**Hand-over note: electric rod cylinder, 100 mm stroke**

The customer builds assembly and packing machines and wants to replace size 40 air cylinders with an electric rod cylinder, to get programmable positions. They fit their own servo, so we sell it without motor or switches. We expect 1,000 a year. It is a middle-priced product: it must not cost like a precision axis, but it has to last.

**What it must do**
- Stroke 100 mm, at 250 mm/s.
- Push and pull 981 N (100 kgf) steadily, in any position, including lifting 100 kg.
- Return to a position within 0.05 mm, approached from the same side.
- Last 2 million out-and-back strokes at full thrust.
- The customer guides the load; the rod sees thrust only.

**Room**
- At most 350 mm long with the rod in, from the tip of its thread to the rear face, with the servo fitted.
- At most 80 mm wide and 170 mm high. The tube itself is to stay within 60 mm square.
- At most 3 kg without the servo.

**What it must fit**
- Front and rear faces to ISO 15552 size 40: four M6 threads on a 38 mm square, 16 mm of thread. The front also has the 35 mm d11 pilot.
- Rod: male M14 x 1.5, for their forks and rod eyes.
- Servo: 400 W, 1.27 Nm, 3,000 rpm, 60 mm frame. Spigot 50 mm, M5 screws on a 70 mm circle, shaft 14 x 30 mm with a 5 mm key. Up to 150 mm long, available with or without a holding brake.
- Up to three magnetic cylinder switches, sunk in T-slots about 5 mm wide at the mouth and 6.5 mm inside.

**Where it works**
- Indoors, in dusty halls, with no washdown. It should be possible to regrease it on the machine.

# The design

**What 981 N and 250 mm/s ask of the screw**

At 3,000 rpm, 250 mm/s needs 5 mm of travel per turn. With 85% efficiency for belt and screw together, 981 N takes 981 x 5 / (2π x 0.85) = 0.92 Nm, and the servo gives 1.27 Nm. A 10 mm lead would need 1.84 Nm. A sliding trapezoidal screw, at about 40% efficiency, would need 1.95 Nm. So it is a ball screw, 12 x 5 mm, rolled to class C7, driven 1:1.

The servo's full torque makes 2π x 1,270 x 0.85 / 5 = 1,357 N. The drive caps steady pushing at 981 N, and the rest only starts and stops the load. I size the load path for 1,357 N both ways.

The screw's root is 10.2 mm. With the rod out, up to 143 mm of it is in compression. As a column free at one end it buckles at about 13 kN.

**Getting a 150 mm servo inside 350 mm**

From the stud's tip to the back of the bearing block is 269 mm. An in-line servo adds its own 150 mm and about 40 mm of coupling, some 459 mm in all. I fold the drive instead: the servo lies above the barrel and a toothed belt joins the shafts behind it. The length becomes 317 mm.

The shafts are 75 mm apart. At its lowest setting the servo still clears the barrel by 16 mm. Two 20-tooth pulleys of 5 mm pitch take a stock belt of 2 x 75 + 20 x 5 = 250 mm, 15 mm wide. Belt pull at full torque is 1,270 / 15.9 = 80 N.

**Holding the screw at one end**

Two 7000 angular contact bearings, 10 x 26 x 8 mm, sit back to back in the rear block, so the pair takes thrust both ways. An M30 x 1 ring clamps the outer rings against a shoulder. A locknut and two spacers clamp the inner rings. The journal is weakest at its M10 x 1 thread: 1,357 N on 60 mm² is 23 MPa.

The far end of the screw runs in an acetal guide inside the hollow rod, so it needs no second bearing.

**A rod that swallows the screw and does not turn**

The rod is a chromed C45 tube, 20 mm outside and 14.5 mm inside, which clears the 12 mm screw. Its thinnest section is about 106 mm², so 1,357 N gives 13 MPa.

A flat or square rod would stop rotation but needs a special bush and wiper. Outside guide bars would crowd the standard front face. I put two acetal keys on the piston, running in grooves along the barrel. At full torque each carries 1,270 / (2 x 21.4) = 30 N on 45 mm², or 0.7 MPa. Twist stays within about 0.1 degrees each way.

The rod runs in a PTFE-lined bush in the front cap, and an acetal band carries the piston. With the rod out their middles are 62.5 mm apart, and the stud's tip is 167 mm ahead of the middle of the bush. Every 100 N of side load would put about 370 N on the bush, so the customer's guide is necessary.

There is 5 mm of spare travel at each end, then a 2 mm rubber buffer.

**Barrel and standard faces**

The barrel is 53 mm square with a 40 mm bore. It has four T-slots, two on each side, 5.2 mm at the mouth and 6.5 mm inside. Cap and block centre in its bore on short spigots, with four M6 screws from each end.

At the front, the cap's own screws occupy the 38 mm square where the customer's threads must be. Their long heads therefore carry a female M6. The hexagon socket takes each hole down to 5 mm below the face, so a 22.5 mm head would leave only 12 mm of thread. I make the heads 26.5 mm long, in a 33 mm cap, which gives the full 16 mm. At the rear, the belt cover has a pad with four M6 holes in line with the rod. Thrust then passes through the cover's six M5 screws. Counting only the lower four, the bottom pair takes 1,357 x 38 / 45 = 1,146 N, or 40 MPa in each screw.

**Letting the customer's servo tension its own belt**

An idler would add a bearing and an arm. I let the servo slide instead: shaft centres run from 72.5 to 77.5 mm. Its M5 screws pass through slots into two steel nut bars, which slide in pockets in the plate's rear face. The cover's rim keeps the bars in when the screws are out. A threaded post on the rear block jacks the servo up, then is screwed home.

The motor pulley's flanges are 36 mm across and pass the 50.1 mm opening. The screw pulley has no flanges, so the belt slides on from behind.

**Processes for 1,000 a year**

- Barrel: extruded 6063-T6, since the slots and grooves run its full length. It is then bored, broached and tapped.
- Cap, block and piston: turned from 6061-T6, with each end's seats cut in one chucking. The motor plate is milled from the same alloy.
- Belt cover: gravity die cast A356, with 1 degree of draft outside and 2 degrees inside. Milling it would waste about half of the block, and a pressure die is hard to pay back at this number.
- Rod: precision tube, threaded at both ends, ground and hard chromed.
- Rod end, cap bolts, retainer and spacers: turned steel. Nut bars: laser-cut plate.
- Keys: milled acetal. Wear band and tip guide: turned acetal. Buffers: die-cut NBR.
- Bought: screw and nut, bearings, locknut, pulleys, belt, bush, wiper, magnet ring, breathers, post, jam nut and fasteners.

**Air, grease and cables**

The piston pumps air, so cap and block each have a sintered bronze breather. The hollow rod vents through flutes in the tip guide and a cross hole in the piston. A wiper closes the boss. A plugged port at mid-barrel reaches the bare screw track when the rod is out.

There are no cables or hoses inside. Motor and encoder leads go straight to the customer's drive, and switch leads leave through the mouths of the slots, since cap and block close their ends.

**Order of assembly and service**

1. Fit breather, buffer, bearings and ring in the block.
2. Screw the piston on the ball nut, fit the tip guide, then the rod and rod end. Tighten by the rod end's flats while holding the piston, so the keys take no torque.
3. Pass the journal through the bearings and lock it. Slide on the barrel, then add the motor plate and the front cap.
4. Fit the screw pulley, nut bars and cover. Motor pulley and belt ship loose.
5. The customer clamps the pulley on the servo, passes it through the opening and starts its screws in the nut bars while the cover still holds them. They then remove the cover, hang and tension the belt, tighten the screws and close up.

**Check against the brief**

- Stroke 100 mm: met, with 5 mm spare at each end.
- Speed 250 mm/s: met at 3,000 rpm.
- Thrust 981 N: met by calculation, 0.92 Nm of the 1.27 Nm available.
- Repeatability 0.05 mm: to be tested; I expect about 0.02 mm.
- Life of 2 million strokes, or 400 km: to be tested. The bearings are estimated at 650 km at full thrust. The ball screw's life isn't shown: it needs a dynamic rating of 981 x (400 / 5)^(1/3) = 4.2 kN, to be confirmed with its maker.
- Size: met, 317 x 70 x 150 mm of the 350 x 80 x 170 mm allowed, tube 53 mm square of 60 mm.
- Mass 3 kg: estimated at 2.4 kg, to be weighed.
- Front face: met, with pilot, hole pattern and 16 mm of thread. The hexagon socket takes the first part of each hole, so the thread starts 5 mm below the face. Mounting screws must be long enough to reach it.
- Rear face: met, 16 mm of thread. Only 1.5 mm of metal separates the holes from the belt room.
- Rod thread and servo fit: met, with an M14 x 1.5 stud, a 50.1 mm opening for the 50 mm spigot, M5 on a 70 mm circle, and a 14 mm pulley bore with 5 mm keyway.
- Switches: slots met; switching through the barrel wall is to be tested.
- Dust: to be tested. Regreasing: met through the port.
- Cost: not costed.
- Lifting 100 kg: thrust met, safety still open. The ball screw runs back under load and the servo's brake holds it only through the belt, so the load falls if the belt breaks or is taken off. Before release, lifting needs a brake or catch that holds the load without the belt, on the screw or on the customer's guide; they have yet to be asked which. The manual must also demand a servo with brake for lifting, and a load propped or locked on the customer's guide before anyone reaches under it or takes off the belt cover.

Trade-offs and open points:

- The buffers take homing speed only. 100 kg at 250 mm/s brings 3.1 J, or about 3.1 kN over their 1 mm of give, against the 1,357 N I size for. The customer must be asked to set travel limits and a slow homing speed in the drive.
- Drawing the jam nut to 50 Nm without a second spanner on the flats puts about 26 MPa on the keys.
- A cylinder hung by its rear face must come off its mount before the belt can be reached.

design.py (build123d, millimetres) builds the pieces and their assembly, and ends with product, the parts list, where each made piece names the folder of its shop programs. Its other words: bodies: what moves as one, the first standing still; joins: how the copies of a body hold; joints: a tree, each at 0 in the pose drawn; flexible: thin and springy; stops: copies that meet at the end of a range; couples: gears, screws, belts and cables; order: each copy with the way it comes from, and how far; show: about six seconds of the product at work; stands: false if it is held, hung or bolted down; mounted: what a wall, door or bench holds; hosted: borne by the machine named in part_of; part_of: the larger machine; in_place: wound, tied or threaded where it sits; carries: the load of its use; yearly: how many are made in a year; spec: the ratings, loads, sizes and flows of such a product; tools: tool points with their payload; unit: two parts of one bought reducer or screw. Part 1 of 2:

FILE: design.py
"""Electric rod cylinder, size 40, 100 mm stroke, with a folded belt drive for a 60 mm servo.

Every piece is built with its own z along the rod toward the rear, x across and y up.
"""
import math

from build123d import *


# ---- Ratings
STROKE = 100
SPARE = 5  # travel left before each buffer
LEAD = 5  # 250 mm/s at 3,000 rpm
THRUST = 981
SERVO_TORQUE, EFFICIENCY = 1270, 0.85  # N mm of the buyer's 400 W servo; belt and screw together
SERVO_THRUST = round(2 * math.pi * SERVO_TORQUE * EFFICIENCY / LEAD)
EDGE = 0.4  # broken edges
LEAD_IN = 0.5  # mouths of bores, ends of spigots
THREAD_START, FINE_EDGE = 0.7, 0.3  # chamfers of thread ends and of small holes
PILOT_PLAY = 0.05

# ---- Threads: major diameter and pitch
M3, M4, M5, M6 = (3, 0.5), (4, 0.7), (5, 0.8), (6, 1)
STUD_THREAD = (14, 1.5)
PLUG_THREAD = (16, 1)
PISTON_THREAD = (20, 1)
RETAINER_THREAD = (30, 1)
LOCKNUT_THREAD = (10, 1)
M5_CLEAR, M6_CLEAR = 5.5, 6.6
RELIEF_W, RELIEF_OVER = 2, 0.4  # run-out groove of the fine threads, and how much wider than the thread it is in a bore

# ---- Body section
BODY = 53
BOLT_SQUARE = 38  # ISO 15552 size 40
BODY_R = (BODY - BOLT_SQUARE) / 2
BORE = 40  # bored H8; it carries the piston and centres cap and block
SPIGOT_L = 3
POCKET_D = 31  # takes a buffer and the end of the piston
BUFFER_BORE, BUFFER_T = 21, 2
BREATHER_D, BREATHER_T = 10, 3
BREATHER_TIGHT = 0.09
PLENUM_D, PLENUM_DEEP, VENT_D = 8, 4, 3  # under each breather

# ---- Barrel
BARREL_L = 145
VEE_AT, VEE_W, VEE_DEEP = 15.25, 4.5, 2.5
SLOT_AT, SLOT_MOUTH, SLOT_DEEP = 8.5, 5.2, 5  # T-slot for sunk cylinder switches
SLOT_W, SLOT_LIP = 6.5, 1.5
DIE_R = 0.4
KEY_W, KEYWAY_TO = 8, 24  # broached
BARREL_TAP = 18
GREASE_AT, GREASE_TAP, GREASE_PLUG_L = BARREL_L / 2, 5.2, 4  # port in the far side, over the bare track when the rod is out

# ---- Front cap
CAP_L = 33
BOSS_D, BOSS_PLAY, BOSS_L = 35, 0.15, 20  # ISO 15552 size 40 pilot, d11
BOSS_ROOT_R = 0.4
CAP_BREATHER_AT = 20.5
CAP_POCKET_AT = 12
MOUTH_D, MOUTH_L = 24, 2
WIPER_D, WIPER_W = 26, 4  # groove of a 20 x 26 rod wiper
ROD_PASS = 21
BUSH_D, BUSH_L, BUSH_TIGHT = 23, 20, 0.05
BUSH_WALL = 1.49  # ISO 3547: pressed in, the bore closes to 20.02 and leaves the chromed rod 0.05
CAP_CBORE_D = 11.5
CAP_CBORE_DEEP = 27

# ---- Cap bolt: its head carries the M6 mounting thread of ISO 15552
BOLT_HEAD_D, BOLT_SOCKET = 10, 6.1
BOLT_HEAD_L, BOLT_SHANK_L = 26.5, 22
BOLT_SOCKET_DEEP, BOLT_PILOT_D, BOLT_PILOT_DEEP = 3.5, 6.2, 4.5
BOLT_TAP, BOLT_DRILL = 20.5, 22.5  # the standard asks for 16 of thread
BOLT_RELIEF_D = 4.7

# ---- Rear block
BLOCK_L = 26
BLOCK_BREATHER_AT, POST_AT = 6.5, 18
BLOCK_VENT_AT, BLOCK_POCKET_AT = 4, 7
SHOULDER_D, SEAT_AT = 21, 9
BEARING_BORE, BEARING_D, BEARING_W = 10, 26, 8  # 7000 AC
SEAT_RELIEF_D = BEARING_D + RELIEF_OVER  # an undercut lets the outer ring's small corner pass, so its face lies on the shoulder
INNER_RING_D, CAGE_SUNK = 15.1, 0.8
PILOT_D, PILOT_L = 36, 5
BLOCK_RELIEF_D = RETAINER_THREAD[0] + RELIEF_OVER
POST_AF, POST_H, POST_TURN = 8, 15, 30
POST_STUD, POST_SOCKET, POST_TAP, POST_DRILL = 10, 8, 11.3, 12.6

# ---- Motor plate
HOUSING_W, HOUSING_H, HOUSING_R = 70, 150, 5
AXIS_Z = 32  # the rod's axis above the foot of the housing
HOUSING_MID = HOUSING_H / 2 - AXIS_Z
PLATE_T = 9
CENTRES = 75
MOTOR_PILOT, MOTOR_PCD, MOTOR_TRAVEL = 50, 70, 5  # 60 mm servo face
OPENING_W = MOTOR_PILOT + 0.1  # the servo's h7 spigot slides in it
MOTOR_SQUARE = MOTOR_PCD * math.cos(math.radians(45))
MOTOR_SLOT_L = 12.5
PLATE_CBORE_D, PLATE_CBORE_DEEP = 11, 6
COVER_SCREWS = [(side * x, y) for x, y in ((15, 107), (25, 38), (25, -7)) for side in (-1, 1)]
DOWEL_D, DOWEL_L, DOWEL_SUNK, DOWEL_HOLE, DOWEL_TIGHT = 3, 10, 5, 6, 0.02
DOWELS = [(side * 29, 15) for side in (-1, 1)]

# ---- Nut bars: one each side of the opening takes two of the motor's M5 screws
BAR_FROM, BAR_TO, BAR_T = 19, 32.5, 5  # edges from the motor's axis; the cover's rim overlaps the outer one
BAR_END = 4.5  # past each hole
BAR_L = MOTOR_SQUARE + 2 * BAR_END
BAR_CORNER_R, BAR_PLAY = 3, 0.2
BAR_WAIST_R = 26.5  # leaves the opening its wall
BAR_TURNS = (0, 180)
BAR_DROP = MOTOR_TRAVEL / 2 + BAR_PLAY  # with no motor they lie at the foot of their pockets, where its screws first meet them

# ---- Belt cover
COVER_L, COVER_EDGE_R = 35, 1.5
COVER_WALL, COVER_DEEP, COVER_FLOOR_R = 4, 20, 1
DRAFT_OUT, DRAFT_IN = 1, 2
COVER_BOSS_D, COVER_INNER_R = 10, 2
RECESS_D, RECESS_DEEP = 50, 9
SCREW_RECESS_D = 38
COVER_CBORE_D, COVER_CBORE_DEEP = 10, 12
DOWEL_SLIP_D = 3.1
PAD_H, CLEVIS_TAP, CLEVIS_DRILL = 4, 16, 17.5  # rear mounting face of ISO 15552 size 40; its holes end short of the belt room

# ---- Rod and rod end
ROD_D, ROD_PLAY = 20, 0.06  # f7 once chromed
ROD_OUT = 14  # shoulder ahead of the boss at home
ROD_BORE = 14.5
ROD_TAP, ROD_TAP_BORE = 22, 25
ROD_THREAD_L, ROD_RELIEF_D = 10, 18.6
COLLAR_D, COLLAR_L, FLATS = 19.8, 8, 17  # under the rod's size, so the bush passes it; the tube stays in the wiper at the rear stop
STUD_L, STUD_START, STUD_RELIEF_D, STUD_RELIEF_W = 31, 1, 12, 3
PLUG_L, PLUG_RELIEF_D = 20, 14.6
PLUG_PILOT_D, PLUG_PILOT_L, PLUG_PILOT_PLAY = 16.2, 4, 0.03  # centres the rod end in the tube
PLUG_SEAT_L = PLUG_PILOT_L + 1
JAM_AF, JAM_T, JAM_AT, JAM_TURN = 22, 7, 13, -15

# ---- Piston
PISTON_D, PISTON_L = 39, 27
NOSE_D, NOSE_L, SKIRT_L = 29, 23, 9
PISTON_TOTAL = NOSE_L + PISTON_L + SKIRT_L
ROD_PILOT_L = 6  # H7 on the rod's ground diameter
FLOOR_T, FLOOR_BORE = 3, 15  # the rod's end seats on this floor
GAP_L, ROD_VENT_D = 2.5, 2  # between floor and ball nut; a cross hole there vents the hollow rod into the barrel
ROD_SEAT_AT = NOSE_L - GAP_L - FLOOR_T
ROD_VENT_AT = NOSE_L - GAP_L / 2
PISTON_RELIEF_D = PISTON_THREAD[0] + RELIEF_OVER
PISTON_LAND, PISTON_WEB = 1.5, 1
BAND_D, BAND_T, BAND_W, BAND_GAP = 39.8, 1.5, 6, 2
BAND_BORE = BAND_D - 2 * BAND_T
KEY_L, KEY_R, KEY_FLOOR, KEY_H = 17, 2, 14, 9.5
KEY_PLAY, KEY_TIGHT = 0.06, 0.06  # in the barrel's keyway, where the rod twists 0.1 degrees each way; in the piston's pocket
KEY_POCKET_W = KEY_W - KEY_PLAY - KEY_TIGHT
MAGNET_D, MAGNET_BORE, MAGNET_W, MAGNET_GAP = 36.5, 30, 3, 1  # it lies under the wear band
KEY_AT = NOSE_L + PISTON_LAND + KEY_L / 2
BAND_AT = KEY_AT + KEY_L / 2 + PISTON_WEB
MAGNET_AT = BAND_AT + (BAND_W - MAGNET_W) / 2
SIDE_PLAY = 0.1

# ---- Ball screw and its fixed end
SCREW_D, TRACK_L, BALL_D, TRACK_DEEP = 12, 160, 2.5, 0.9
NUT_D, NUT_L, NUT_NOSE_L, NUT_RELIEF_W, NUT_PLAY = 24, 35, 9, 1.5, 0.03
NUT_SEAT_AT = NOSE_L + NUT_NOSE_L
NUT_SCREW_AT = NUT_SEAT_AT + 5
TIP_D, TIP_L, TIP_PLAY = 6, 13, 0.06  # the tip runs free in its guide, and leaves it 3.2 of wall under the flutes
GUIDE_D, GUIDE_L, GUIDE_FLUTE_D = ROD_BORE - 0.1, 10, 2
CLIP_GROOVE_D, CLIP_D, CLIP_T = 5, 11, 0.7  # DIN 6799 size 5, for shafts of 6 to 8
CLIP_GAP, CLIP_MOUTH = 4.1, 6
SPACER_D, SPACER_BORE, SPACER_L = 14, 10.05, 2
RETAINER_L, RETAINER_PIN_D, RETAINER_PIN_PCD, RETAINER_PIN_DEEP = 6, 2.5, 25, 3
LOCKNUT_AF, LOCKNUT_D, LOCKNUT_L, LOCKNUT_BOSS_D, LOCKNUT_BOSS_L, LOCK_SCREW_L = 16, 19, 8, 15, 2.5, 3  # RN10
LOCK_SCREW_AT = 5.75
JOURNAL_L = 2 * SPACER_L + 2 * BEARING_W + LOCKNUT_L
SEAT_D, SHAFT_KEY, SHAFT_KEY_L, SHAFT_KEY_SUNK = 8, 2, 14, 1.2  # DIN 6885
SEAT_PLAY = 0.01
SET_SCREW_L = 6

# ---- Belt drive, HTD 5M, with catalogue pulleys
BELT_PITCH, TEETH, BELT_W = 5, 20, 15
PITCH_R = TEETH * BELT_PITCH / (2 * math.pi)
TIP_R = PITCH_R - 0.57
GROOVE_R, GROOVE_DEEP, TOOTH_TIP_R = 1.6, 2.16, 0.4
BELT_BACK, BELT_TOOTH_R = 1.7, 1.5
PULLEY_L, HUB_D, HUB_L = 26, 25, 6
FACE_W, FLANGE_D, FLANGE_T, FLANGE_FLARE = 16, 36, 1, 15  # between the motor pulley's flanges, which are dished by that angle
FACE_AT = (PULLEY_L + HUB_L - FACE_W) / 2
SERVO_SHAFT_L = 30
SCREW_BORE = (SEAT_D, SHAFT_KEY, 5)  # bore, keyway width, keyway floor from the axis: DIN 6885
MOTOR_BORE = (14, 5, 9.3)  # the servo's shaft and its DIN 6885 key
SET_SCREW_ANGLES = (90, 180)

# ---- Stations along the rod, with the plate's front face at 0 and the rod at home
BLOCK_X = -BLOCK_L
BARREL_X = BLOCK_X - BARREL_L
CAP_X = BARREL_X - CAP_L
SHOULDER_X = CAP_X - BOSS_L - ROD_OUT
ROD_X = SHOULDER_X + COLLAR_L
REAR_BUFFER_X = BLOCK_X + BLOCK_POCKET_AT - BUFFER_T
PISTON_X = REAR_BUFFER_X - SPARE - PISTON_TOTAL
ROD_L = PISTON_X + ROD_SEAT_AT - ROD_X
BEARING_X = BLOCK_X + SEAT_AT
RETAINER_X = BEARING_X + 2 * BEARING_W
JOURNAL_X = BEARING_X - SPACER_L
GUIDE_X = JOURNAL_X - TRACK_L - GUIDE_L
PULLEY_X = JOURNAL_X + JOURNAL_L  # against the journal's shoulder
MOTOR_PULLEY_X = SERVO_SHAFT_L - PULLEY_L  # flush with the end of the servo's shaft
BELT_X = MOTOR_PULLEY_X + FACE_AT + (FACE_W - BELT_W) / 2
REAR_SCREW_L, COVER_SCREW_L = 45, 30

BOLTS = [(x * BOLT_SQUARE / 2, y * BOLT_SQUARE / 2) for x, y in ((1, 1), (-1, 1), (-1, -1), (1, -1))]
MOTOR_BOLTS = [(x * MOTOR_SQUARE / 2, CENTRES + y * MOTOR_SQUARE / 2) for x, y in ((1, 1), (-1, 1), (-1, -1), (1, -1))]
UP = (Align.CENTER, Align.CENTER, Align.MIN)


# ---- Features that many pieces share
def core(thread):
    """Tap drill of a thread."""
    return thread[0] - thread[1]


def disc(d, z0, z1, mode=Mode.ADD):
    with Locations((0, 0, z0)):
        Cylinder(d / 2, z1 - z0, align=UP, mode=mode)


def bore(d, z0, z1):
    disc(d, z0, z1, Mode.SUBTRACT)


def sink(d, z, way, size=LEAD_IN):
    """A 90 degree countersink at the mouth of a hole that runs from z along way (1 or -1)."""
    with Locations(Location((0, 0, z), (0 if way > 0 else 180, 0, 0))):
        Cone(d / 2 + size, d / 2 - size, 2 * size, align=UP, mode=Mode.SUBTRACT)


def drilled(d, z, deep, way):
    """A blind hole with the point of a 140 degree drill."""
    with Locations(Location((0, 0, z), (0 if way > 0 else 180, 0, 0))):
        bore(d, 0, deep)
        with Locations((0, 0, deep)):
            Cone(d / 2, 0, d / 2 * math.tan(math.radians(20)), align=UP, mode=Mode.SUBTRACT)


def groove(d, outside, z0, z1):
    with BuildSketch(Plane.XY.offset(z0), mode=Mode.PRIVATE) as ring:
        Circle(outside / 2 + 1)
        Circle(d / 2, mode=Mode.SUBTRACT)
    extrude(ring.sketch, z1 - z0, mode=Mode.SUBTRACT)


def rims(builder, *circles):
    """The round edges about the piece's axis at each (diameter, z)."""
    return [e for e in builder.edges().filter_by(GeomType.CIRCLE) for d, z in circles
            if abs(e.radius - d / 2) < 1e-4 and (e.arc_center - Vector(0, 0, z)).length < 1e-4]


def outline(builder, z):
    return builder.faces().filter_by(Plane.XY).filter_by_position(Axis.Z, z - 1e-3, z + 1e-3).sort_by(SortBy.AREA)[-1].outer_wire().edges()


def on_top(z):
    """A place on the top face of cap or block, with its z pointing into the metal."""
    return Location((0, BODY / 2, z), (90, 0, 0))


def radial(angle, r, z):
    """A place at radius r whose z points outward."""
    return Rot(Z=angle) * Location((r, 0, z), (0, 90, 0))


def breather_seat(z, vent_z):
    with Locations(on_top(z)):
        bore(BREATHER_D, 0, BREATHER_T)
        sink(BREATHER_D, 0, 1, FINE_EDGE)
        bore(PLENUM_D, 0, PLENUM_DEEP)
    with Locations(on_top(vent_z)):
        bore(VENT_D, 0, (BODY - POCKET_D) / 2 + 1)


# ---- Made pieces
def barrel_section(stock=0):
    """stock: what the extrusion leaves on bore and keyways for boring and broaching."""
    half = BODY / 2
    with BuildSketch(mode=Mode.PRIVATE) as section:
        RectangleRounded(BODY, BODY, BODY_R)
        with PolarLocations(half, 4), Locations((0, VEE_AT), (0, -VEE_AT)):
            Polygon((0, -VEE_W / 2), (0, VEE_W / 2), (-VEE_DEEP, 0), align=None, mode=Mode.SUBTRACT)
        with PolarLocations(half, 2), Locations((0, SLOT_AT), (0, -SLOT_AT)):
            Rectangle(2 * SLOT_DEEP, SLOT_MOUTH, mode=Mode.SUBTRACT)
            with Locations((-(SLOT_DEEP + SLOT_LIP) / 2, 0)):
                Rectangle(SLOT_DEEP - SLOT_LIP, SLOT_W, mode=Mode.SUBTRACT)
        sharp = [v for v in section.vertices() if min(abs(v.X), abs(v.Y)) < BOLT_SQUARE / 2 - 0.1 and abs(abs(v.X) - half + SLOT_LIP) > 0.01]
        fillet(sharp, DIE_R)
        Circle(BORE / 2 - stock, mode=Mode.SUBTRACT)
        RectangleRounded(KEY_W - 2 * stock, 2 * (KEYWAY_TO - stock), DIE_R, mode=Mode.SUBTRACT)
        with Locations(BOLTS):
            Circle(core(M6) / 2, mode=Mode.SUBTRACT)
    return section.sketch


def make_barrel():
    with BuildPart() as barrel:
        extrude(barrel_section(), BARREL_L)
        sink(BORE, 0, 1, EDGE)
        sink(BORE, BARREL_L, -1, EDGE)
        with Locations(radial(0, BODY / 2, GREASE_AT)):  # the end of the thread keeps the plug out of the bore
            bore(core(M4), -BODY / 2, 0)
            bore(M4[0], -GREASE_TAP, 0)
        with Locations(BOLTS):
            bore(M6[0], 0, BARREL_TAP)
            bore(M6[0], BARREL_L - BARREL_TAP, BARREL_L)
            sink(M6[0], 0, 1, FINE_EDGE)
            sink(M6[0], BARREL_L, -1, FINE_EDGE)
    return barrel.part


def make_front_cap():
    boss, spigot, end = BOSS_D - BOSS_PLAY, BORE - PILOT_PLAY, CAP_L + SPIGOT_L
    with BuildPart() as cap:
        with BuildSketch():
            RectangleRounded(BODY, BODY, BODY_R)
        extrude(amount=CAP_L)
        chamfer(outline(cap, 0) + outline(cap, CAP_L), EDGE)
        disc(boss, -BOSS_L, 0)
        fillet(rims(cap, (boss, 0)), BOSS_ROOT_R)
        disc(spigot, CAP_L, end)
        bore(ROD_PASS, -BOSS_L, end)
        bore(MOUTH_D, -BOSS_L, -BOSS_L + MOUTH_L)
        bore(WIPER_D, -BOSS_L + MOUTH_L, -BOSS_L + MOUTH_L + WIPER_W)
        bore(BUSH_D, CAP_POCKET_AT - BUSH_L, end)
        bore(POCKET_D, CAP_POCKET_AT, end)
        chamfer(rims(cap, (boss, -BOSS_L), (MOUTH_D, -BOSS_L), (spigot, end), (POCKET_D, end), (BUSH_D, CAP_POCKET_AT)), LEAD_IN)
        with Locations(BOLTS):
            bore(M6_CLEAR, 0, CAP_L)
            bore(CAP_CBORE_D, 0, CAP_CBORE_DEEP)
        breather_seat(CAP_BREATHER_AT, CAP_BREATHER_AT)
    return cap.part


def make_cap_bolt():
    with BuildPart() as bolt:
        disc(BOLT_HEAD_D, 0, BOLT_HEAD_L)
        disc(M6[0], BOLT_HEAD_L, BOLT_HEAD_L + BOLT_SHANK_L)
        groove(BOLT_RELIEF_D, M6[0], BOLT_HEAD_L, BOLT_HEAD_L + RELIEF_W)
        chamfer(rims(bolt, (BOLT_HEAD_D, 0)), EDGE)
        chamfer(rims(bolt, (M6[0], BOLT_HEAD_L + BOLT_SHANK_L)), THREAD_START)
        drilled(core(M6), 0, BOLT_DRILL, 1)
        bore(M6[0], 0, BOLT_TAP)
        bore(BOLT_PILOT_D, 0, BOLT_PILOT_DEEP)
        with BuildSketch():
            RegularPolygon(BOLT_SOCKET / 2, 6, major_radius=False)
        extrude(amount=BOLT_SOCKET_DEEP, mode=Mode.SUBTRACT)
    return bolt.part


def make_rear_block():
    spigot, pilot, end = BORE - PILOT_PLAY, PILOT_D - PILOT_PLAY, BLOCK_L + PILOT_L
    with BuildPart() as block:
        with BuildSketch():
            RectangleRounded(BODY, BODY, BODY_R)
        extrude(amount=BLOCK_L)
        chamfer(outline(block, 0) + outline(block, BLOCK_L), EDGE)
        disc(spigot, -SPIGOT_L, 0)
        disc(pilot, BLOCK_L, end)
        bore(SHOULDER_D, -SPIGOT_L, end)
        bore(POCKET_D, -SPIGOT_L, BLOCK_POCKET_AT)
        bore(BEARING_D, SEAT_AT, end)
        bore(SEAT_RELIEF_D, SEAT_AT, SEAT_AT + RELIEF_W)
        bore(BLOCK_RELIEF_D, BLOCK_L - RELIEF_W, BLOCK_L)
        bore(RETAINER_THREAD[0], BLOCK_L, end)
        chamfer(rims(block, (spigot, -SPIGOT_L), (POCKET_D, -SPIGOT_L), (pilot, end), (BEARING_D, BLOCK_L - RELIEF_W)), LEAD_IN)
        with Locations(BOLTS):
            bore(M6_CLEAR, 0, BLOCK_L)
        breather_seat(BLOCK_BREATHER_AT, BLOCK_VENT_AT)
        with Locations(on_top(POST_AT)):
            bore(core(M5), 0, POST_DRILL)
            bore(M5[0], 0, POST_TAP)
    return block.part


def bar_outline(travel=0, play=0):
    """A nut bar beside the motor's axis; with travel and play, the pocket that it slides in."""
    with BuildSketch(mode=Mode.PRIVATE) as plan:
        with Locations(((BAR_FROM + BAR_TO) / 2, 0)):
            Rectangle(BAR_TO - BAR_FROM + 2 * play, BAR_L + travel + 2 * play)
        fillet(plan.vertices(), BAR_CORNER_R + play)
        SlotCenterToCenter(2 * MOTOR_TRAVEL - travel, 2 * (BAR_WAIST_R - play), rotation=90, mode=Mode.SUBTRACT)
        fillet(plan.vertices().group_by(Axis.X)[0].sort_by(Axis.Y)[1:3], BAR_CORNER_R + play)
    return plan.sketch


def bar_pockets():
    return [Pos(0, CENTRES) * Rot(Z=turn) * bar_outline(MOTOR_TRAVEL, BAR_PLAY) for turn in BAR_TURNS]


def make_motor_plate():
    with BuildPart() as plate:
        with BuildSketch():
            with Locations((0, HOUSING_MID)):
                RectangleRounded(HOUSING_W, HOUSING_H, HOUSING_R)
            with Locations((0, CENTRES)):
                SlotCenterToCenter(MOTOR_TRAVEL, OPENING_W, rotation=90, mode=Mode.SUBTRACT)
            with Locations(MOTOR_BOLTS):
                SlotOverall(MOTOR_SLOT_L, M5_CLEAR, rotation=90, mode=Mode.SUBTRACT)
        extrude(amount=PLATE_T)
        chamfer(plate.edges().group_by(Axis.Z)[0], EDGE)
        with BuildSketch(Plane.XY.offset(PLATE_T)):
            add(bar_pockets())
        extrude(amount=-BAR_T - BAR_PLAY, mode=Mode.SUBTRACT)
        bore(PILOT_D, 0, PLATE_T)
        sink(PILOT_D, 0, 1, EDGE)
        with Locations(BOLTS):
            bore(M6_CLEAR, 0, PLATE_T)
            bore(PLATE_CBORE_D, PLATE_T - PLATE_CBORE_DEEP, PLATE_T)
        with Locations(COVER_SCREWS):
            bore(M5[0], 0, PLATE_T)
            sink(M5[0], 0, 1, FINE_EDGE)
        with Locations(DOWELS):
            drilled(DOWEL_D - DOWEL_TIGHT, PLATE_T, DOWEL_HOLE, -1)
            sink(DOWEL_D, PLATE_T, -1, FINE_EDGE)
    return plate.part


def make_nut_bar():
    """It slides with the motor in its pocket, where the cover's rim keeps it when the screws are out."""
    with BuildPart() as bar:
        extrude(bar_outline(), BAR_T)
        with Locations((MOTOR_SQUARE / 2, 0)), GridLocations(0, MOTOR_SQUARE, 1, 2):
            bore(M5[0], 0, BAR_T)
            sink(M5[0], 0, 1, FINE_EDGE)
    return bar.part


def cover_shell():
    with BuildPart(mode=Mode.PRIVATE) as shell:
        with BuildSketch():
            with Locations((0, HOUSING_MID)):
                RectangleRounded(HOUSING_W, HOUSING_H, HOUSING_R)
        extrude(amount=COVER_L, taper=DRAFT_OUT)
        fillet(outline(shell, COVER_L), COVER_EDGE_R)
    return shell.part


def cover_room():
    """The cored room for belt and pulleys; the screw and dowel bosses stand in it, tied to the walls."""
    with BuildPart(mode=Mode.PRIVATE) as room:
        with BuildSketch() as plan:
            with Locations((0, HOUSING_MID)):
                Rectangle(HOUSING_W - 2 * COVER_WALL, HOUSING_H - 2 * COVER_WALL)
            for x, y in COVER_SCREWS + DOWELS:
                outward = 90 if y > CENTRES else 0 if x > 0 else 180
                with Locations(Location((x, y), outward) * Pos(COVER_BOSS_D / 2, 0)):
                    SlotCenterToCenter(COVER_BOSS_D, COVER_BOSS_D, mode=Mode.SUBTRACT)
            walls = plan.edges().filter_by(GeomType.LINE)
            fillet([v for v in plan.vertices() if sum(e.distance_to(v) < 1e-6 for e in walls) == 2], COVER_INNER_R)
        extrude(amount=COVER_DEEP, taper=DRAFT_IN)
        fillet(outline(room, COVER_DEEP), COVER_FLOOR_R)
    return room.part


def make_belt_cover():
    back = COVER_L + PAD_H
    with BuildPart() as cover:
        add(cover_shell())
        with BuildSketch(Plane.XY.offset(COVER_L)):
            RectangleRounded(BODY, BODY, BODY_R)
        extrude(amount=PAD_H)
        chamfer(outline(cover, back), EDGE)
        add(cover_room(), mode=Mode.SUBTRACT)
        bore(SCREW_RECESS_D, COVER_DEEP, COVER_DEEP + RECESS_DEEP)
        with Locations((0, CENTRES)):
            bore(RECESS_D, COVER_DEEP, COVER_DEEP + RECESS_DEEP)
            sink(RECESS_D, COVER_DEEP, 1)
        with Locations(COVER_SCREWS):
            bore(M5_CLEAR, 0, COVER_L)
            bore(COVER_CBORE_D, COVER_L - COVER_CBORE_DEEP, back)
        with Locations(DOWELS):
            drilled(DOWEL_SLIP_D, 0, DOWEL_HOLE, 1)
            sink(DOWEL_SLIP_D, 0, 1, FINE_EDGE)
        with Locations(BOLTS):
            bore(core(M6), back - CLEVIS_DRILL, back)
            bore(M6[0], back - CLEVIS_TAP, back)
            sink(M6[0], back, -1, FINE_EDGE)
    return cover.part


def make_rod():
    """Its ground diameter centres it in the piston, and the rear thread draws its end square onto the piston's floor."""
    thread_at = ROD_L - ROD_THREAD_L
    with BuildPart() as rod:
        disc(ROD_D - ROD_PLAY, 0, thread_at)
        disc(PISTON_THREAD[0], thread_at, ROD_L)
        groove(ROD_RELIEF_D, ROD_D, thread_at - RELIEF_W, thread_at)
        bore(ROD_BORE, 0, ROD_L)
        bore(core(PLUG_THREAD), 0, ROD_TAP_BORE)
        bore(PLUG_THREAD[0], 0, ROD_TAP)
        bore(PLUG_PILOT_D, 0, PLUG_SEAT_L)
        chamfer(rims(rod, (ROD_D - ROD_PLAY, 0), (ROD_BORE, ROD_L)), EDGE)
        chamfer(rims(rod, (PLUG_PILOT_D, 0)), FINE_EDGE)
        chamfer(rims(rod, (PISTON_THREAD[0], ROD_L)), THREAD_START)
    return rod.part


def make_rod_end():
    pilot, relief_at = PLUG_PILOT_D - PLUG_PILOT_PLAY, COLLAR_L + PLUG_PILOT_L
    with BuildPart() as end:
        disc(STUD_THREAD[0], -STUD_L, 0)
        groove(STUD_RELIEF_D, STUD_THREAD[0], -STUD_RELIEF_W, 0)
        disc(PLUG_THREAD[0], COLLAR_L, COLLAR_L + PLUG_L)
        groove(PLUG_RELIEF_D, PLUG_THREAD[0], relief_at, relief_at + RELIEF_W)
        disc(pilot, COLLAR_L, relief_at)
        disc(COLLAR_D, 0, COLLAR_L)
        chamfer(rims(end, (STUD_THREAD[0], -STUD_L)), STUD_START)
        chamfer(rims(end, (PLUG_THREAD[0], COLLAR_L + PLUG_L)), THREAD_START)
        chamfer(rims(end, (COLLAR_D, 0)), EDGE)
        with PolarLocations(FLATS / 2, 2, start_angle=90):
            Box(ROD_D, ROD_D, COLLAR_L, align=(Align.MIN, Align.CENTER, Align.MIN), mode=Mode.SUBTRACT)
    return end.part


def make_piston():
    """Rod and ball nut each have their own pilot, thread and seat in it."""
    with BuildPart() as piston:
        disc(NOSE_D, 0, PISTON_TOTAL)
        disc(PISTON_D, NOSE_L, NOSE_L + PISTON_L)
        groove(BAND_BORE, PISTON_D, BAND_AT, BAND_AT + BAND_W)
        groove(MAGNET_BORE, PISTON_D, MAGNET_AT, MAGNET_AT + MAGNET_W)
        bore(FLOOR_BORE, 0, PISTON_TOTAL)
        bore(ROD_D, 0, ROD_PILOT_L)
        bore(PISTON_THREAD[0], ROD_PILOT_L, ROD_SEAT_AT)
        bore(PISTON_RELIEF_D, ROD_SEAT_AT - RELIEF_W, ROD_SEAT_AT)
        bore(PISTON_RELIEF_D, NOSE_L - GAP_L, NOSE_L)
        bore(PISTON_THREAD[0], NOSE_L, NUT_SEAT_AT)
        bore(NUT_D, NUT_SEAT_AT, PISTON_TOTAL)
        chamfer(rims(piston, (NOSE_D, 0), (NOSE_D, PISTON_TOTAL), (NUT_D, PISTON_TOTAL), (PISTON_D, NOSE_L), (PISTON_D, NOSE_L + PISTON_L)), EDGE)
        sink(ROD_D, 0, 1)
        with BuildSketch(*[Plane(radial(angle, KEY_FLOOR, KEY_AT)) for angle in (90, 270)]):
            RectangleRounded(KEY_L, KEY_POCKET_W, KEY_R)
        extrude(amount=KEY_H, mode=Mode.SUBTRACT)
        with Locations(radial(180, 0, NUT_SCREW_AT)):
            bore(M4[0], 0, PISTON_D)
        with Locations(radial(0, 0, ROD_VENT_AT)):
            bore(ROD_VENT_D, -NOSE_D / 2, NOSE_D / 2)
    return piston.part


def make_guide_key():
    """Pressed to the floor of its pocket, it runs in grease in the barrel's keyway."""
    with BuildPart() as key:
        with BuildSketch():
            RectangleRounded(KEY_L - SIDE_PLAY, KEY_W - KEY_PLAY, KEY_R)
        extrude(amount=KEY_H)
        chamfer(outline(key, 0) + outline(key, KEY_H), EDGE)
    return key.part


def make_wear_band():
    with BuildPart() as band:
        disc(BAND_D, 0, BAND_W - SIDE_PLAY)
        bore(BAND_BORE, 0, BAND_W)
        chamfer(rims(band, (BAND_D, 0), (BAND_D, BAND_W - SIDE_PLAY)), EDGE)
        Box(BAND_D, BAND_GAP, BAND_W, align=(Align.MIN, Align.CENTER, Align.MIN), mode=Mode.SUBTRACT)
    return band.part


def make_tip_guide():
    with BuildPart() as guide:
        disc(GUIDE_D, 0, GUIDE_L - 2 * SIDE_PLAY)
        bore(TIP_D, 0, GUIDE_L)
        chamfer(rims(guide, (GUIDE_D, 0), (TIP_D, 0)), EDGE)
        with PolarLocations(GUIDE_D / 2, 2, start_angle=90):  # flutes let the air in the rod pass to the piston's vent
            bore(GUIDE_FLUTE_D, 0, GUIDE_L)
    return guide.part


def make_buffer():
    with BuildPart() as buffer:
        disc(POCKET_D, 0, BUFFER_T)
        bore(BUFFER_BORE, 0, BUFFER_T)
    return buffer.part


def make_retainer():
    with BuildPart() as ring:
        disc(RETAINER_THREAD[0], 0, RETAINER_L)
        bore(SHOULDER_D, 0, RETAINER_L)
        chamfer(rims(ring, (RETAINER_THREAD[0], 0), (RETAINER_THREAD[0], RETAINER_L)), THREAD_START)
        with PolarLocations(RETAINER_PIN_PCD / 2, 4):  # for a pin spanner
            drilled(RETAINER_PIN_D, RETAINER_L, RETAINER_PIN_DEEP, -1)
    return ring.part


def make_spacer():
    with BuildPart() as spacer:
        disc(SPACER_D, 0, SPACER_L)
        bore(SPACER_BORE, 0, SPACER_L)
        chamfer(rims(spacer, (SPACER_D, SPACER_L), (SPACER_BORE, SPACER_L)), FINE_EDGE)
    return spacer.part


# ---- Bought parts
def pulley(teeth_at, teeth_w, screws_at, shaft_d, key_w, key_to):
    with BuildPart(mode=Mode.PRIVATE) as wheel:
        with BuildSketch(Plane.XY.offset(teeth_at)) as section:
            Circle(TIP_R)
            with PolarLocations(TIP_R - GROOVE_DEEP + GROOVE_R + 1, TEETH):
                SlotCenterToCenter(2, 2 * GROOVE_R, mode=Mode.SUBTRACT)
            fillet([v for v in section.vertices() if math.hypot(v.X, v.Y) > TIP_R - 0.01], TOOTH_TIP_R)
        extrude(amount=teeth_w)
        disc(HUB_D, 0, PULLEY_L)
        bore(shaft_d, 0, PULLEY_L)
        chamfer(rims(wheel, (shaft_d, 0), (shaft_d, PULLEY_L)), EDGE)
        Box(key_to, key_w, PULLEY_L, align=(Align.MIN, Align.CENTER, Align.MIN), mode=Mode.SUBTRACT)
        with Locations([radial(angle, 0, screws_at) for angle in SET_SCREW_ANGLES]):
            bore(M4[0], 0, HUB_D / 2)
    return wheel.part


def make_screw_pulley():
    """It has no flanges, so the belt slides on and off; its hub stands behind the belt."""
    return pulley(0, PULLEY_L - HUB_L, PULLEY_L - HUB_L / 2, *SCREW_BORE)


def make_motor_pulley():
    """Its flanges guide the belt and pass through the plate's opening; its hub faces the servo."""
    bend_r, rim_r = TIP_R + 0.2, FLANGE_D / 2
    flare = (rim_r - bend_r) * math.tan(math.radians(FLANGE_FLARE))
    flange = [(HUB_D / 2 - 1, 0), (bend_r, 0), (rim_r, flare), (rim_r, flare + FLANGE_T), (bend_r, FLANGE_T), (HUB_D / 2 - 1, FLANGE_T)]
    with BuildPart() as wheel:
        add(pulley(FACE_AT, FACE_W, HUB_L / 2, *MOTOR_BORE))
        for z, way in ((FACE_AT, -1), (FACE_AT + FACE_W, 1)):
            with BuildSketch(Plane.XZ):
                Polygon(*[(r, z + way * h) for r, h in flange[::way]], align=None)
            revolve(axis=Axis.Z)
    return wheel.part


def make_ball_screw():
    """From the shoulder of the bearing journal at z = 0: track and tip ahead, journal and pulley seat behind."""
    tip = -TRACK_L - TIP_L
    clip = -TRACK_L - GUIDE_L
    ball_r = (SCREW_D + BALL_D) / 2 - TRACK_DEEP
    with BuildPart(mode=Mode.PRIVATE) as turn:
        with BuildLine() as path:
            Helix(LEAD, LEAD, ball_r)
        with BuildSketch(Plane.XZ):
            with Locations((ball_r, 0)):
                Circle(BALL_D / 2)
        sweep(path=path.line, is_frenet=True)
    with BuildPart() as screw:
        with Locations((0, 0, -TRACK_L)):
            Cylinder(SCREW_D / 2, TRACK_L, rotation=(0, 0, 90), align=UP)
        for k in range(TRACK_L // LEAD - 1):
            with Locations((0, 0, -TRACK_L + (k + 0.5) * LEAD)):
                add(turn.part, mode=Mode.SUBTRACT, clean=False)
        disc(TIP_D - TIP_PLAY, tip, -TRACK_L)
        groove(CLIP_GROOVE_D, TIP_D, clip - CLIP_T - 0.05, clip)
        disc(BEARING_BORE, 0, JOURNAL_L)
        disc(SEAT_D - SEAT_PLAY, JOURNAL_L, JOURNAL_L + PULLEY_L)
        chamfer(rims(screw, (TIP_D - TIP_PLAY, tip), (BEARING_BORE, JOURNAL_L), (SEAT_D - SEAT_PLAY, JOURNAL_L + PULLEY_L)), EDGE)
        with BuildSketch(Plane(radial(0, SEAT_D / 2 - SHAFT_KEY_SUNK, JOURNAL_L + PULLEY_L / 2))):
            SlotOverall(SHAFT_KEY_L, SHAFT_KEY)
        extrude(amount=SHAFT_KEY, mode=Mode.SUBTRACT)
    return screw.part


def make_ball_nut():
    with BuildPart() as nut:
        disc(PISTON_THREAD[0], 0, NUT_NOSE_L)
        groove(ROD_RELIEF_D, PISTON_THREAD[0], NUT_NOSE_L - NUT_RELIEF_W, NUT_NOSE_L)
        disc(NUT_D - NUT_PLAY, NUT_NOSE_L, NUT_L)
        bore(SCREW_D + 0.1, 0, NUT_L)
        chamfer(rims(nut, (PISTON_THREAD[0], 0), (NUT_D - NUT_PLAY, NUT_NOSE_L), (NUT_D - NUT_PLAY, NUT_L)), LEAD_IN)
        with PolarLocations((NUT_D + SCREW_D) / 4, 2):  # for a pin spanner
            bore(3, NUT_L - 3, NUT_L)
    return nut.part


def make_bearing_inner():
    with BuildPart() as ring:
        disc(INNER_RING_D, 0, BEARING_W)
        bore(BEARING_BORE, 0, BEARING_W)
        chamfer(rims(ring, (BEARING_BORE, 0), (BEARING_BORE, BEARING_W)), 0.3)
    return ring.part


def make_bearing_outer():
    with BuildPart() as ring:
        disc(BEARING_D, 0, BEARING_W)
        bore(INNER_RING_D + 0.1, 0, BEARING_W)
        bore(SHOULDER_D, 0, CAGE_SUNK)
        bore(SHOULDER_D, BEARING_W - CAGE_SUNK, BEARING_W)
        chamfer(rims(ring, (BEARING_D, 0), (BEARING_D, BEARING_W)), 0.3)
    return ring.part


def make_locknut():
    with BuildPart() as nut:
        disc(LOCKNUT_D, LOCKNUT_BOSS_L, LOCKNUT_L)
        Box(LOCKNUT_AF, LOCKNUT_AF, LOCKNUT_L, align=UP, mode=Mode.INTERSECT)
        disc(LOCKNUT_BOSS_D, 0, LOCKNUT_BOSS_L)
        bore(LOCKNUT_THREAD[0], 0, LOCKNUT_L)
        with Locations(radial(90, 0, LOCK_SCREW_AT)):  # its set screw bears on the thread through a brass pad, left out
            bore(M3[0], 0, LOCKNUT_AF)
    return nut.part


def make_bush():
    outside = BUSH_D + BUSH_TIGHT
    with BuildPart() as bush:
        disc(outside, 0, BUSH_L)
        bore(outside - 2 * BUSH_WALL, 0, BUSH_L)
        chamfer(rims(bush, (outside, 0), (outside - 2 * BUSH_WALL, BUSH_L)), EDGE)
    return bush.part


def make_wiper():
    heel, lip = ROD_PASS / 2, ROD_D / 2 - 0.4
    with BuildPart() as wiper:
        with BuildSketch(Plane.XZ):
            Polygon((heel, WIPER_W), (heel, 1), (lip, -0.5), (lip, -1), (lip + 0.8, -1), (MOUTH_D / 2 - 0.2, 0), (WIPER_D / 2, 0), (WIPER_D / 2, WIPER_W), align=None)
        revolve(axis=Axis.Z)
    return wiper.part


def make_magnet():
    with BuildPart() as magnet:
        disc(MAGNET_D, 0, MAGNET_W - SIDE_PLAY)
        bore(MAGNET_BORE, 0, MAGNET_W)
        Box(MAGNET_D, MAGNET_GAP, MAGNET_W, align=(Align.MIN, Align.CENTER, Align.MIN), mode=Mode.SUBTRACT)
    return magnet.part


def make_breather():
    with BuildPart() as breather:
        disc(BREATHER_D + BREATHER_TIGHT, 0, BREATHER_T)
        chamfer(breather.edges().filter_by(GeomType.CIRCLE), 0.2)
    return breather.part


def hexagon(af, h):
    """A hexagon prism with its corners turned off at 30 degrees."""
    with BuildPart(mode=Mode.PRIVATE) as prism:
        with BuildSketch():
            RegularPolygon(af / 2, 6, major_radius=False)
        extrude(amount=h)
        flat, wide = 0.48 * af, 0.6 * af
        drop = (wide - flat) * math.tan(math.radians(30))
        with BuildSketch(Plane.XZ):
            Polygon((0, 0), (flat, 0), (wide, drop), (wide, h - drop), (flat, h), (0, h), align=None)
        revolve(axis=Axis.Z, mode=Mode.INTERSECT)
    return prism.part


def make_jam_nut():
    with BuildPart() as nut:
        add(hexagon(JAM_AF, JAM_T))
        bore(STUD_THREAD[0], 0, JAM_T)
    return nut.part


def make_post():
    """Backed out, it jacks the motor up to tension the belt; with the motor clamped it is screwed home again."""
    with BuildPart() as post:
        add(hexagon(POST_AF, POST_H))
        disc(M5[0], -POST_STUD, 0)
        chamfer(rims(post, (M5[0], -POST_STUD)), LEAD_IN)
        bore(M5[0], POST_H - POST_SOCKET - 1, POST_H)
        sink(M5[0], POST_H, -1)
    return post.part


def make_belt():
    tooth_at = TIP_R - GROOVE_DEEP + GROOVE_R
    wrapped = [Rot(Z=k * 360 / TEETH) for k in range(TEETH // 2)]
    straight = [Pos(0, k * BELT_PITCH) for k in range(CENTRES // BELT_PITCH)]
    half = [Pos(0, CENTRES) * turn for turn in wrapped] + straight
    teeth = half + [Pos(0, CENTRES) * Rot(Z=180) * place for place in half]
    with BuildPart() as belt:
        with BuildSketch():
            with Locations((0, CENTRES / 2)):
                SlotCenterToCenter(CENTRES, 2 * (TIP_R + BELT_BACK), rotation=90)
                SlotCenterToCenter(CENTRES, 2 * TIP_R, rotation=90, mode=Mode.SUBTRACT)
            with Locations([place * Pos(tooth_at + 0.3, 0) for place in teeth]):
                SlotCenterToCenter(0.6, 2 * BELT_TOOTH_R)
        extrude(amount=BELT_W)
    return belt.part


def make_shaft_key():
    with BuildPart() as key:
        with BuildSketch():
            SlotOverall(SHAFT_KEY_L, SHAFT_KEY)
        extrude(amount=SHAFT_KEY)
    return key.part


def make_clip():
    with BuildPart() as clip:
        disc(CLIP_D, 0, CLIP_T)
        bore(CLIP_GROOVE_D, 0, CLIP_T)
        with BuildSketch():
            jaw = [(0, CLIP_GAP / 2), (CLIP_GROOVE_D / 3, CLIP_GAP / 2), (CLIP_D / 2, CLIP_MOUTH / 2)]
            Polygon(*[(x, -y) for x, y in jaw], *jaw[::-1], align=None)
        extrude(amount=CLIP_T, mode=Mode.SUBTRACT)
    return clip.part


def make_dowel():
    with BuildPart() as pin:
        disc(DOWEL_D, 0, DOWEL_L)
        chamfer(pin.edges().filter_by(GeomType.CIRCLE), 0.3)
    return pin.part


def socket_screw(d, length, head_d, socket):
    """ISO 4762; with no head, ISO 4026."""
    top = d if head_d else 0
    with BuildPart() as screw:
        disc(d, -length, 0)
        chamfer(rims(screw, (d, -length)), 0.5)
        if head_d:
            disc(head_d, 0, top)
            chamfer(rims(screw, (head_d, top)), 0.5)
        with BuildSketch(Plane.XY.offset(top)):
            RegularPolygon(socket / 2, 6, major_radius=False)
        extrude(amount=-0.55 * d, mode=Mode.SUBTRACT)
    return screw.part


def at(x, across=0, up=0):
    """A piece's place at station x, measured from the rod's axis."""
    return Plane((x, across, AXIS_Z + up), x_dir=(0, 1, 0), z_dir=(1, 0, 0)).location

if __name__ == "__main__":
    breather, buffer, spacer, nut_bar = make_breather(), make_buffer(), make_spacer(), make_nut_bar()
    inner, outer, cap_bolt, guide_key, dowel = make_bearing_inner(), make_bearing_outer(), make_cap_bolt(), make_guide_key(), make_dowel()
    rear_screw = socket_screw(M6[0], REAR_SCREW_L, 10, 5)
    cover_screw = socket_screw(M5[0], COVER_SCREW_L, 8.5, 4)
    set_screw = socket_screw(M4[0], SET_SCREW_L, 0, 2)
    hubs = ((PULLEY_X + PULLEY_L - HUB_L / 2, 0, SCREW_BORE[0]), (MOTOR_PULLEY_X + HUB_L / 2, CENTRES, MOTOR_BORE[0]))
    assembly = Compound(children=[
        at(BLOCK_X) * make_rear_block(),  # Rear block-1
        at(BARREL_X) * make_barrel(),  # Barrel-1
        at(BARREL_X) * radial(0, BODY / 2, GREASE_AT) * socket_screw(M4[0], GREASE_PLUG_L, 0, 2),  # Grease plug-1
        at(CAP_X) * make_front_cap(),  # Front cap-1
        *[at(CAP_X + CAP_CBORE_DEEP - BOLT_HEAD_L, *p) * cap_bolt for p in BOLTS],  # Cap bolt
        at(CAP_X + CAP_POCKET_AT - BUSH_L) * make_bush(),  # Rod bush-1
        at(CAP_X - BOSS_L + MOUTH_L) * make_wiper(),  # Wiper-1
        *[at(x) * buffer for x in (CAP_X + CAP_POCKET_AT, REAR_BUFFER_X)],  # Buffer
        *[at(x) * on_top(0) * breather for x in (CAP_X + CAP_BREATHER_AT, BLOCK_X + BLOCK_BREATHER_AT)],  # Breather
        Pos(BLOCK_X + POST_AT, 0, AXIS_Z + BODY / 2) * Rot(Z=POST_TURN) * make_post(),  # Post-1
        at(0) * make_motor_plate(),  # Motor plate-1
        *[at(PLATE_T - PLATE_CBORE_DEEP, *p) * rear_screw for p in BOLTS],  # Rear screw
        *[at(PLATE_T - DOWEL_SUNK, *p) * dowel for p in DOWELS],  # Dowel
        *[at(PLATE_T - BAR_T - BAR_PLAY, 0, CENTRES - BAR_DROP) * Rot(Z=turn) * nut_bar for turn in BAR_TURNS],  # Nut bar
        at(PLATE_T) * make_belt_cover(),  # Belt cover-1
        *[at(PLATE_T + COVER_L - COVER_CBORE_DEEP, *p) * cover_screw for p in COVER_SCREWS],  # Cover screw
        *[at(BEARING_X + k * BEARING_W) * outer for k in range(2)],  # Bearing outer ring
        *[at(BEARING_X + k * BEARING_W) * inner for k in range(2)],  # Bearing inner ring
        at(RETAINER_X) * make_retainer(),  # Bearing retainer-1
        at(JOURNAL_X) * make_ball_screw(),  # Ball screw-1
        *[at(x) * spacer for x in (JOURNAL_X, RETAINER_X)],  # Spacer
        at(RETAINER_X + SPACER_L) * make_locknut(),  # Locknut-1
        at(RETAINER_X + SPACER_L) * radial(90, LOCKNUT_THREAD[0] / 2 + LOCK_SCREW_L, LOCK_SCREW_AT) * socket_screw(M3[0], LOCK_SCREW_L, 0, 1.5),  # Lock screw-1
        at(GUIDE_X + SIDE_PLAY) * make_tip_guide(),  # Tip guide-1
        at(GUIDE_X - CLIP_T) * make_clip(),  # Tip clip-1
        at(PULLEY_X) * radial(0, SEAT_D / 2 - SHAFT_KEY_SUNK, PULLEY_L / 2) * make_shaft_key(),  # Shaft key-1
        at(PULLEY_X) * make_screw_pulley(),  # Screw pulley-1
        at(MOTOR_PULLEY_X, 0, CENTRES) * make_motor_pulley(),  # Motor pulley-1
        *[at(x, 0, up) * radial(a, d / 2 + SET_SCREW_L, 0) * set_screw for x, up, d in hubs for a in SET_SCREW_ANGLES],  # Set screw
        at(BELT_X) * make_belt(),  # Belt-1
        at(PISTON_X + NOSE_L) * make_ball_nut(),  # Ball nut-1
        at(PISTON_X) * make_piston(),  # Piston-1
        at(PISTON_X) * radial(180, NUT_D / 2 + SET_SCREW_L, NUT_SCREW_AT) * set_screw,  # Set screw-5
        *[at(PISTON_X) * radial(a, KEY_FLOOR, KEY_AT) * guide_key for a in (90, 270)],  # Guide key
        at(PISTON_X + BAND_AT) * make_wear_band(),  # Wear band-1
        at(PISTON_X + MAGNET_AT) * make_magnet(),  # Magnet ring-1
        at(ROD_X) * make_rod(),  # Rod-1
        at(SHOULDER_X) * make_rod_end(),  # Rod end-1
        at(SHOULDER_X - JAM_AT - JAM_T) * Rot(Z=JAM_TURN) * make_jam_nut(),  # Jam nut-1
    ])


def thread(size, male, start, end):
    """A listed thread; start and end are points, or heights on the piece's axis."""
    start, end = ([0, 0, p] if isinstance(p, (int, float)) else list(p) for p in (start, end))
    return {"male": male, "d": size[0], "pitch": size[1], "from": start, "to": end}


def hub_threads(z, shaft_d):
    """The tapped holes of a pulley's set screws."""
    return [thread(M4, False, radial(a, HUB_D / 2, z).position, radial(a, shaft_d / 2, z).position) for a in SET_SCREW_ANGLES]


def copies(name, *numbers):
    return [f"{name}-{n}" for n in numbers]


def put(names, way, travel):
    return {"put": names, "from": way, "travel": travel}


FRONT, REAR, ABOVE, BELOW, NEAR, FAR = [-1, 0, 0], [1, 0, 0], [0, 0, 1], [0, 0, -1], [0, -1, 0], [0, 1, 0]
BALL_SCREW = "ball screw 12 x 5 C7 with cylindrical nut, ends machined"
BEARING = "sealed angular contact ball bearing 7000 AC 2RS 10x26x8, matched back to back"
ANODISED, BLACK_ANODISED = "aluminium", "#1e1f21 anodised"
ROD_TIP = [SHOULDER_X - STUD_L, 0, AXIS_Z]

# The cylinder is sold without motor or switches, so it holds no drive, board or cable: the buyer's 400 W servo
# (220 V AC drive, own encoder) carries the motor pulley, and 5 to 30 V switches in the T-slots read the magnet ring.
# The screw runs back under load: the servo holds it, and one that lifts needs a brake. Its drive caps steady pushing at THRUST;
# the rest of its rated torque, up to SERVO_THRUST, only starts and stops the load: 2 m/s2 with 100 kg lifted.
# The bearings last about 650 km at full thrust, and 3,500 km at half of it.
product = {
    "name": "Electric rod cylinder, size 40, folded belt drive",
    "yearly": 1000,
    "pieces": {
        "Barrel": {"folder": "barrel", "material": "aluminium 6063-T6", "finish": ANODISED,
                   "threads": [thread(M6, False, (x, y, a), (x, y, b)) for x, y in BOLTS for a, b in ((0, BARREL_TAP), (BARREL_L, BARREL_L - BARREL_TAP))]},
        "Front cap": {"folder": "front_cap", "material": "aluminium 6061-T6", "finish": ANODISED},
        "Rear block": {"folder": "rear_block", "material": "aluminium 6061-T6", "finish": ANODISED,
                       "threads": [thread(RETAINER_THREAD, False, BLOCK_L + PILOT_L, BLOCK_L)]},
        "Motor plate": {"folder": "motor_plate", "material": "aluminium 6061-T6", "finish": ANODISED},
        "Nut bar": {"folder": "nut_bar", "material": "structural steel S355", "finish": "blackened steel"},
        "Belt cover": {"folder": "belt_cover", "material": "aluminium A356", "finish": "#b4b7ba paint", "inside": "#34383a paint"},  # bare primer inside
        "Cap bolt": {"folder": "cap_bolt", "material": "alloy steel 42CrMo4", "finish": "blackened steel",
                     "threads": [thread(M6, True, BOLT_HEAD_L + BOLT_SHANK_L, BOLT_HEAD_L + RELIEF_W), thread(M6, False, BOLT_PILOT_DEEP, BOLT_TAP)]},
        "Rod": {"folder": "rod", "material": "steel C45", "finish": "chrome",
                "threads": [thread(PISTON_THREAD, True, ROD_L, ROD_L - ROD_THREAD_L), thread(PLUG_THREAD, False, PLUG_SEAT_L, ROD_TAP)]},
        "Rod end": {"folder": "rod_end", "material": "stainless steel 303", "finish": "stainless steel",
                    "threads": [thread(STUD_THREAD, True, -STUD_L, -STUD_RELIEF_W),
                                thread(PLUG_THREAD, True, COLLAR_L + PLUG_L, COLLAR_L + PLUG_PILOT_L + RELIEF_W)]},
        "Piston": {"folder": "piston", "material": "aluminium 6061-T6", "finish": "aluminium",
                   "threads": [thread(PISTON_THREAD, False, ROD_PILOT_L, ROD_SEAT_AT - RELIEF_W), thread(PISTON_THREAD, False, NUT_SEAT_AT, NOSE_L)]},
        "Guide key": {"folder": "guide_key", "material": "acetal (POM)", "finish": "white plastic"},
        "Wear band": {"folder": "wear_band", "material": "acetal (POM)", "finish": "white plastic", "flexible": True},
        "Tip guide": {"folder": "tip_guide", "material": "acetal (POM)", "finish": "white plastic"},
        "Buffer": {"folder": "buffer", "material": "rubber NBR", "finish": "black rubber"},
        "Bearing retainer": {"folder": "bearing_retainer", "material": "free-cutting steel 11SMnPb30", "finish": "blackened steel",
                             "threads": [thread(RETAINER_THREAD, True, 0, RETAINER_L)]},
        "Spacer": {"folder": "spacer", "material": "steel C45", "finish": "blackened steel"},
        "Screw pulley": {"bought": "timing pulley HTD 20-5M-15 with hub, no flanges, bore 8 H7 with keyway", "material": "aluminium", "finish": BLACK_ANODISED,
                         "grams": 38, "threads": hub_threads(PULLEY_L - HUB_L / 2, SCREW_BORE[0])},
        "Motor pulley": {"bought": "timing pulley HTD 20-5M-15 with hub, two flanges, bore 14 H7 with keyway", "material": "aluminium", "finish": BLACK_ANODISED,
                         "grams": 32, "threads": hub_threads(HUB_L / 2, MOTOR_BORE[0])},
        "Ball screw": {"bought": BALL_SCREW, "material": "steel", "finish": "steel", "grams": 157,
                       "threads": [thread(LOCKNUT_THREAD, True, JOURNAL_L, JOURNAL_L - LOCKNUT_L - SPACER_L + LEAD_IN)]},
        "Ball nut": {"bought": BALL_SCREW, "material": "steel", "finish": "steel", "grams": 78, "threads": [thread(PISTON_THREAD, True, 0, NUT_NOSE_L - NUT_RELIEF_W)]},
        "Bearing outer ring": {"bought": BEARING, "material": "steel", "finish": "steel", "grams": 13},
        "Bearing inner ring": {"bought": BEARING, "material": "steel", "finish": "steel", "grams": 6},
        "Locknut": {"bought": "square locknut RN10 M10x1, 16 x 8", "material": "steel", "finish": "blackened steel", "grams": 9,
                    "threads": [thread(LOCKNUT_THREAD, False, 0, LOCKNUT_L),
                                thread(M3, False, (0, LOCKNUT_AF / 2, LOCK_SCREW_AT), (0, LOCKNUT_THREAD[0] / 2, LOCK_SCREW_AT))]},
        "Rod bush": {"bought": "PTFE-lined wrapped bronze bush 20x23x20", "material": "bronze", "finish": "bronze", "grams": 16},
        "Wiper": {"bought": "polyurethane rod wiper seal 20x26x4", "material": "TPU", "finish": "black rubber", "grams": 1.5},
        "Magnet ring": {"bought": "flexible rubber-bonded NdFeB magnet ring 36.5x30x3, Br 0.6 T, axially magnetised, split", "material": "rubber NBR",
                        "finish": "black rubber", "grams": 5},
        "Breather": {"bought": "sintered bronze breather filter disc 10x3", "material": "sintered bronze", "finish": "bronze", "grams": 1.3},
        "Post": {"bought": "hexagon standoff M5 x 15, male-female, stainless", "material": "stainless steel", "finish": "stainless steel", "grams": 7,
                 "threads": [thread(M5, True, 0, -POST_STUD), thread(M5, False, POST_H, POST_H - POST_SOCKET)]},
        # the jam nut stands free on the stud until it is drawn against the buyer's fork or eye
        "Jam nut": {"bought": "thin nut DIN 439 M14x1.5, zinc plated", "material": "steel", "finish": "zinc steel", "grams": 15,
                    "threads": [thread(STUD_THREAD, False, 0, JAM_T)]},
        "Belt": {"bought": "timing belt HTD 250-5M-15", "material": "rubber CR", "finish": "black rubber", "grams": 14},
        "Shaft key": {"bought": "parallel key DIN 6885 A 2x2x14", "material": "steel", "finish": "steel", "grams": 0.4},
        "Tip clip": {"bought": f"DIN6799 {CLIP_GROOVE_D}"},
        "Dowel": {"bought": f"ISO2338 {DOWEL_D}x{DOWEL_L}"},
        "Rear screw": {"bought": f"ISO4762 M6x{REAR_SCREW_L}"},
        "Cover screw": {"bought": f"ISO4762 M5x{COVER_SCREW_L}"},
        "Set screw": {"bought": f"ISO4026 M4x{SET_SCREW_L}"},
        "Lock screw": {"bought": f"ISO4026 M3x{LOCK_SCREW_L}"},
        "Grease plug": {"bought": f"ISO4026 M4x{GREASE_PLUG_L}"},  # with a nylon locking patch
    },
    "bodies": {
        # the belt runs round its pulleys but is listed with the frame
        "frame": ["Rear block-1", "Barrel-1", "Front cap-1", "Motor plate-1", "Belt cover-1", "Belt-1"],
        "rod": ["Rod-1", "Rod end-1", "Jam nut-1", "Piston-1", "Ball nut-1", "Set screw-5", "Wear band-1", "Magnet ring-1", *copies("Guide key", 1, 2)],
        # the tip guide floats between track and clip, and the tip turns in it; it is listed with the screw
        "screw": ["Ball screw-1", "Locknut-1", "Lock screw-1", "Tip guide-1", "Tip clip-1", "Shaft key-1", "Screw pulley-1", *copies("Bearing inner ring", 1, 2),
                  *copies("Spacer", 1, 2), *copies("Set screw", 1, 2)],
        "motor pulley": ["Motor pulley-1", *copies("Set screw", 3, 4)],
    },
    "joins": [
        ["Rod bush-1", "Front cap-1", "press"],
        ["Wiper-1", "Front cap-1", "snap"],  # folded, it passes the mouth and springs open in its groove
        ["Breather-1", "Front cap-1", "press"], ["Breather-2", "Rear block-1", "press"],
        ["Buffer-1", "Front cap-1", "glue"], ["Buffer-2", "Rear block-1", "glue"],
        *[[dowel, "Motor plate-1", "press"] for dowel in copies("Dowel", 1, 2)],
        *[[key, "Piston-1", "press"] for key in copies("Guide key", 1, 2)],
        *[[bar, "Motor plate-1", "rests"] for bar in copies("Nut bar", 1, 2)],
        # medium-strength threadlocker on the threads that the reversing drive works on; the motor pulley's screws stay dry until the servo comes
        ["Bearing retainer-1", "Rear block-1", "glue"], ["Rod-1", "Piston-1", "glue"], ["Rod end-1", "Rod-1", "glue"],
        *[[screw, "Screw pulley-1", "glue"] for screw in copies("Set screw", 1, 2)],
        ["Set screw-5", "Piston-1", "glue"], ["Lock screw-1", "Locknut-1", "glue"],
        ["Tip clip-1", "Ball screw-1", "snap"],
    ],
    "joints": [
        {"name": "stroke", "type": "slide", "on": "frame", "moves": "rod", "at": [CAP_X, 0, AXIS_Z], "axis": FRONT, "range": [-SPARE, STROKE + SPARE]},
        {"name": "screw", "type": "hinge", "on": "frame", "moves": "screw", "at": [BEARING_X + BEARING_W, 0, AXIS_Z], "axis": REAR},
        {"name": "motor shaft", "type": "hinge", "on": "frame", "moves": "motor pulley", "at": [BELT_X + BELT_W / 2, 0, AXIS_Z + CENTRES], "axis": REAR, "hosted": True},
    ],
    # each buffer gives 1 mm, then the piston lands on the spigot: they take homing speed, and the drive must not run into them faster
    "stops": [{"joint": "stroke", "at": -SPARE, "between": ["Piston-1", "Buffer-2"]},
              {"joint": "stroke", "at": STROKE + SPARE, "between": ["Piston-1", "Buffer-1"]}],
    # power runs from motor shaft to screw to rod; the couples give the same ratios from the rod back
    "couples": [{"follows": "screw", "drive": "stroke", "ratio": 360 / LEAD, "between": ["Ball screw-1", "Ball nut-1"], "unit": True},
                {"follows": "motor shaft", "drive": "screw", "between": ["Motor pulley-1", "Screw pulley-1"], "belt": "Belt-1"}],
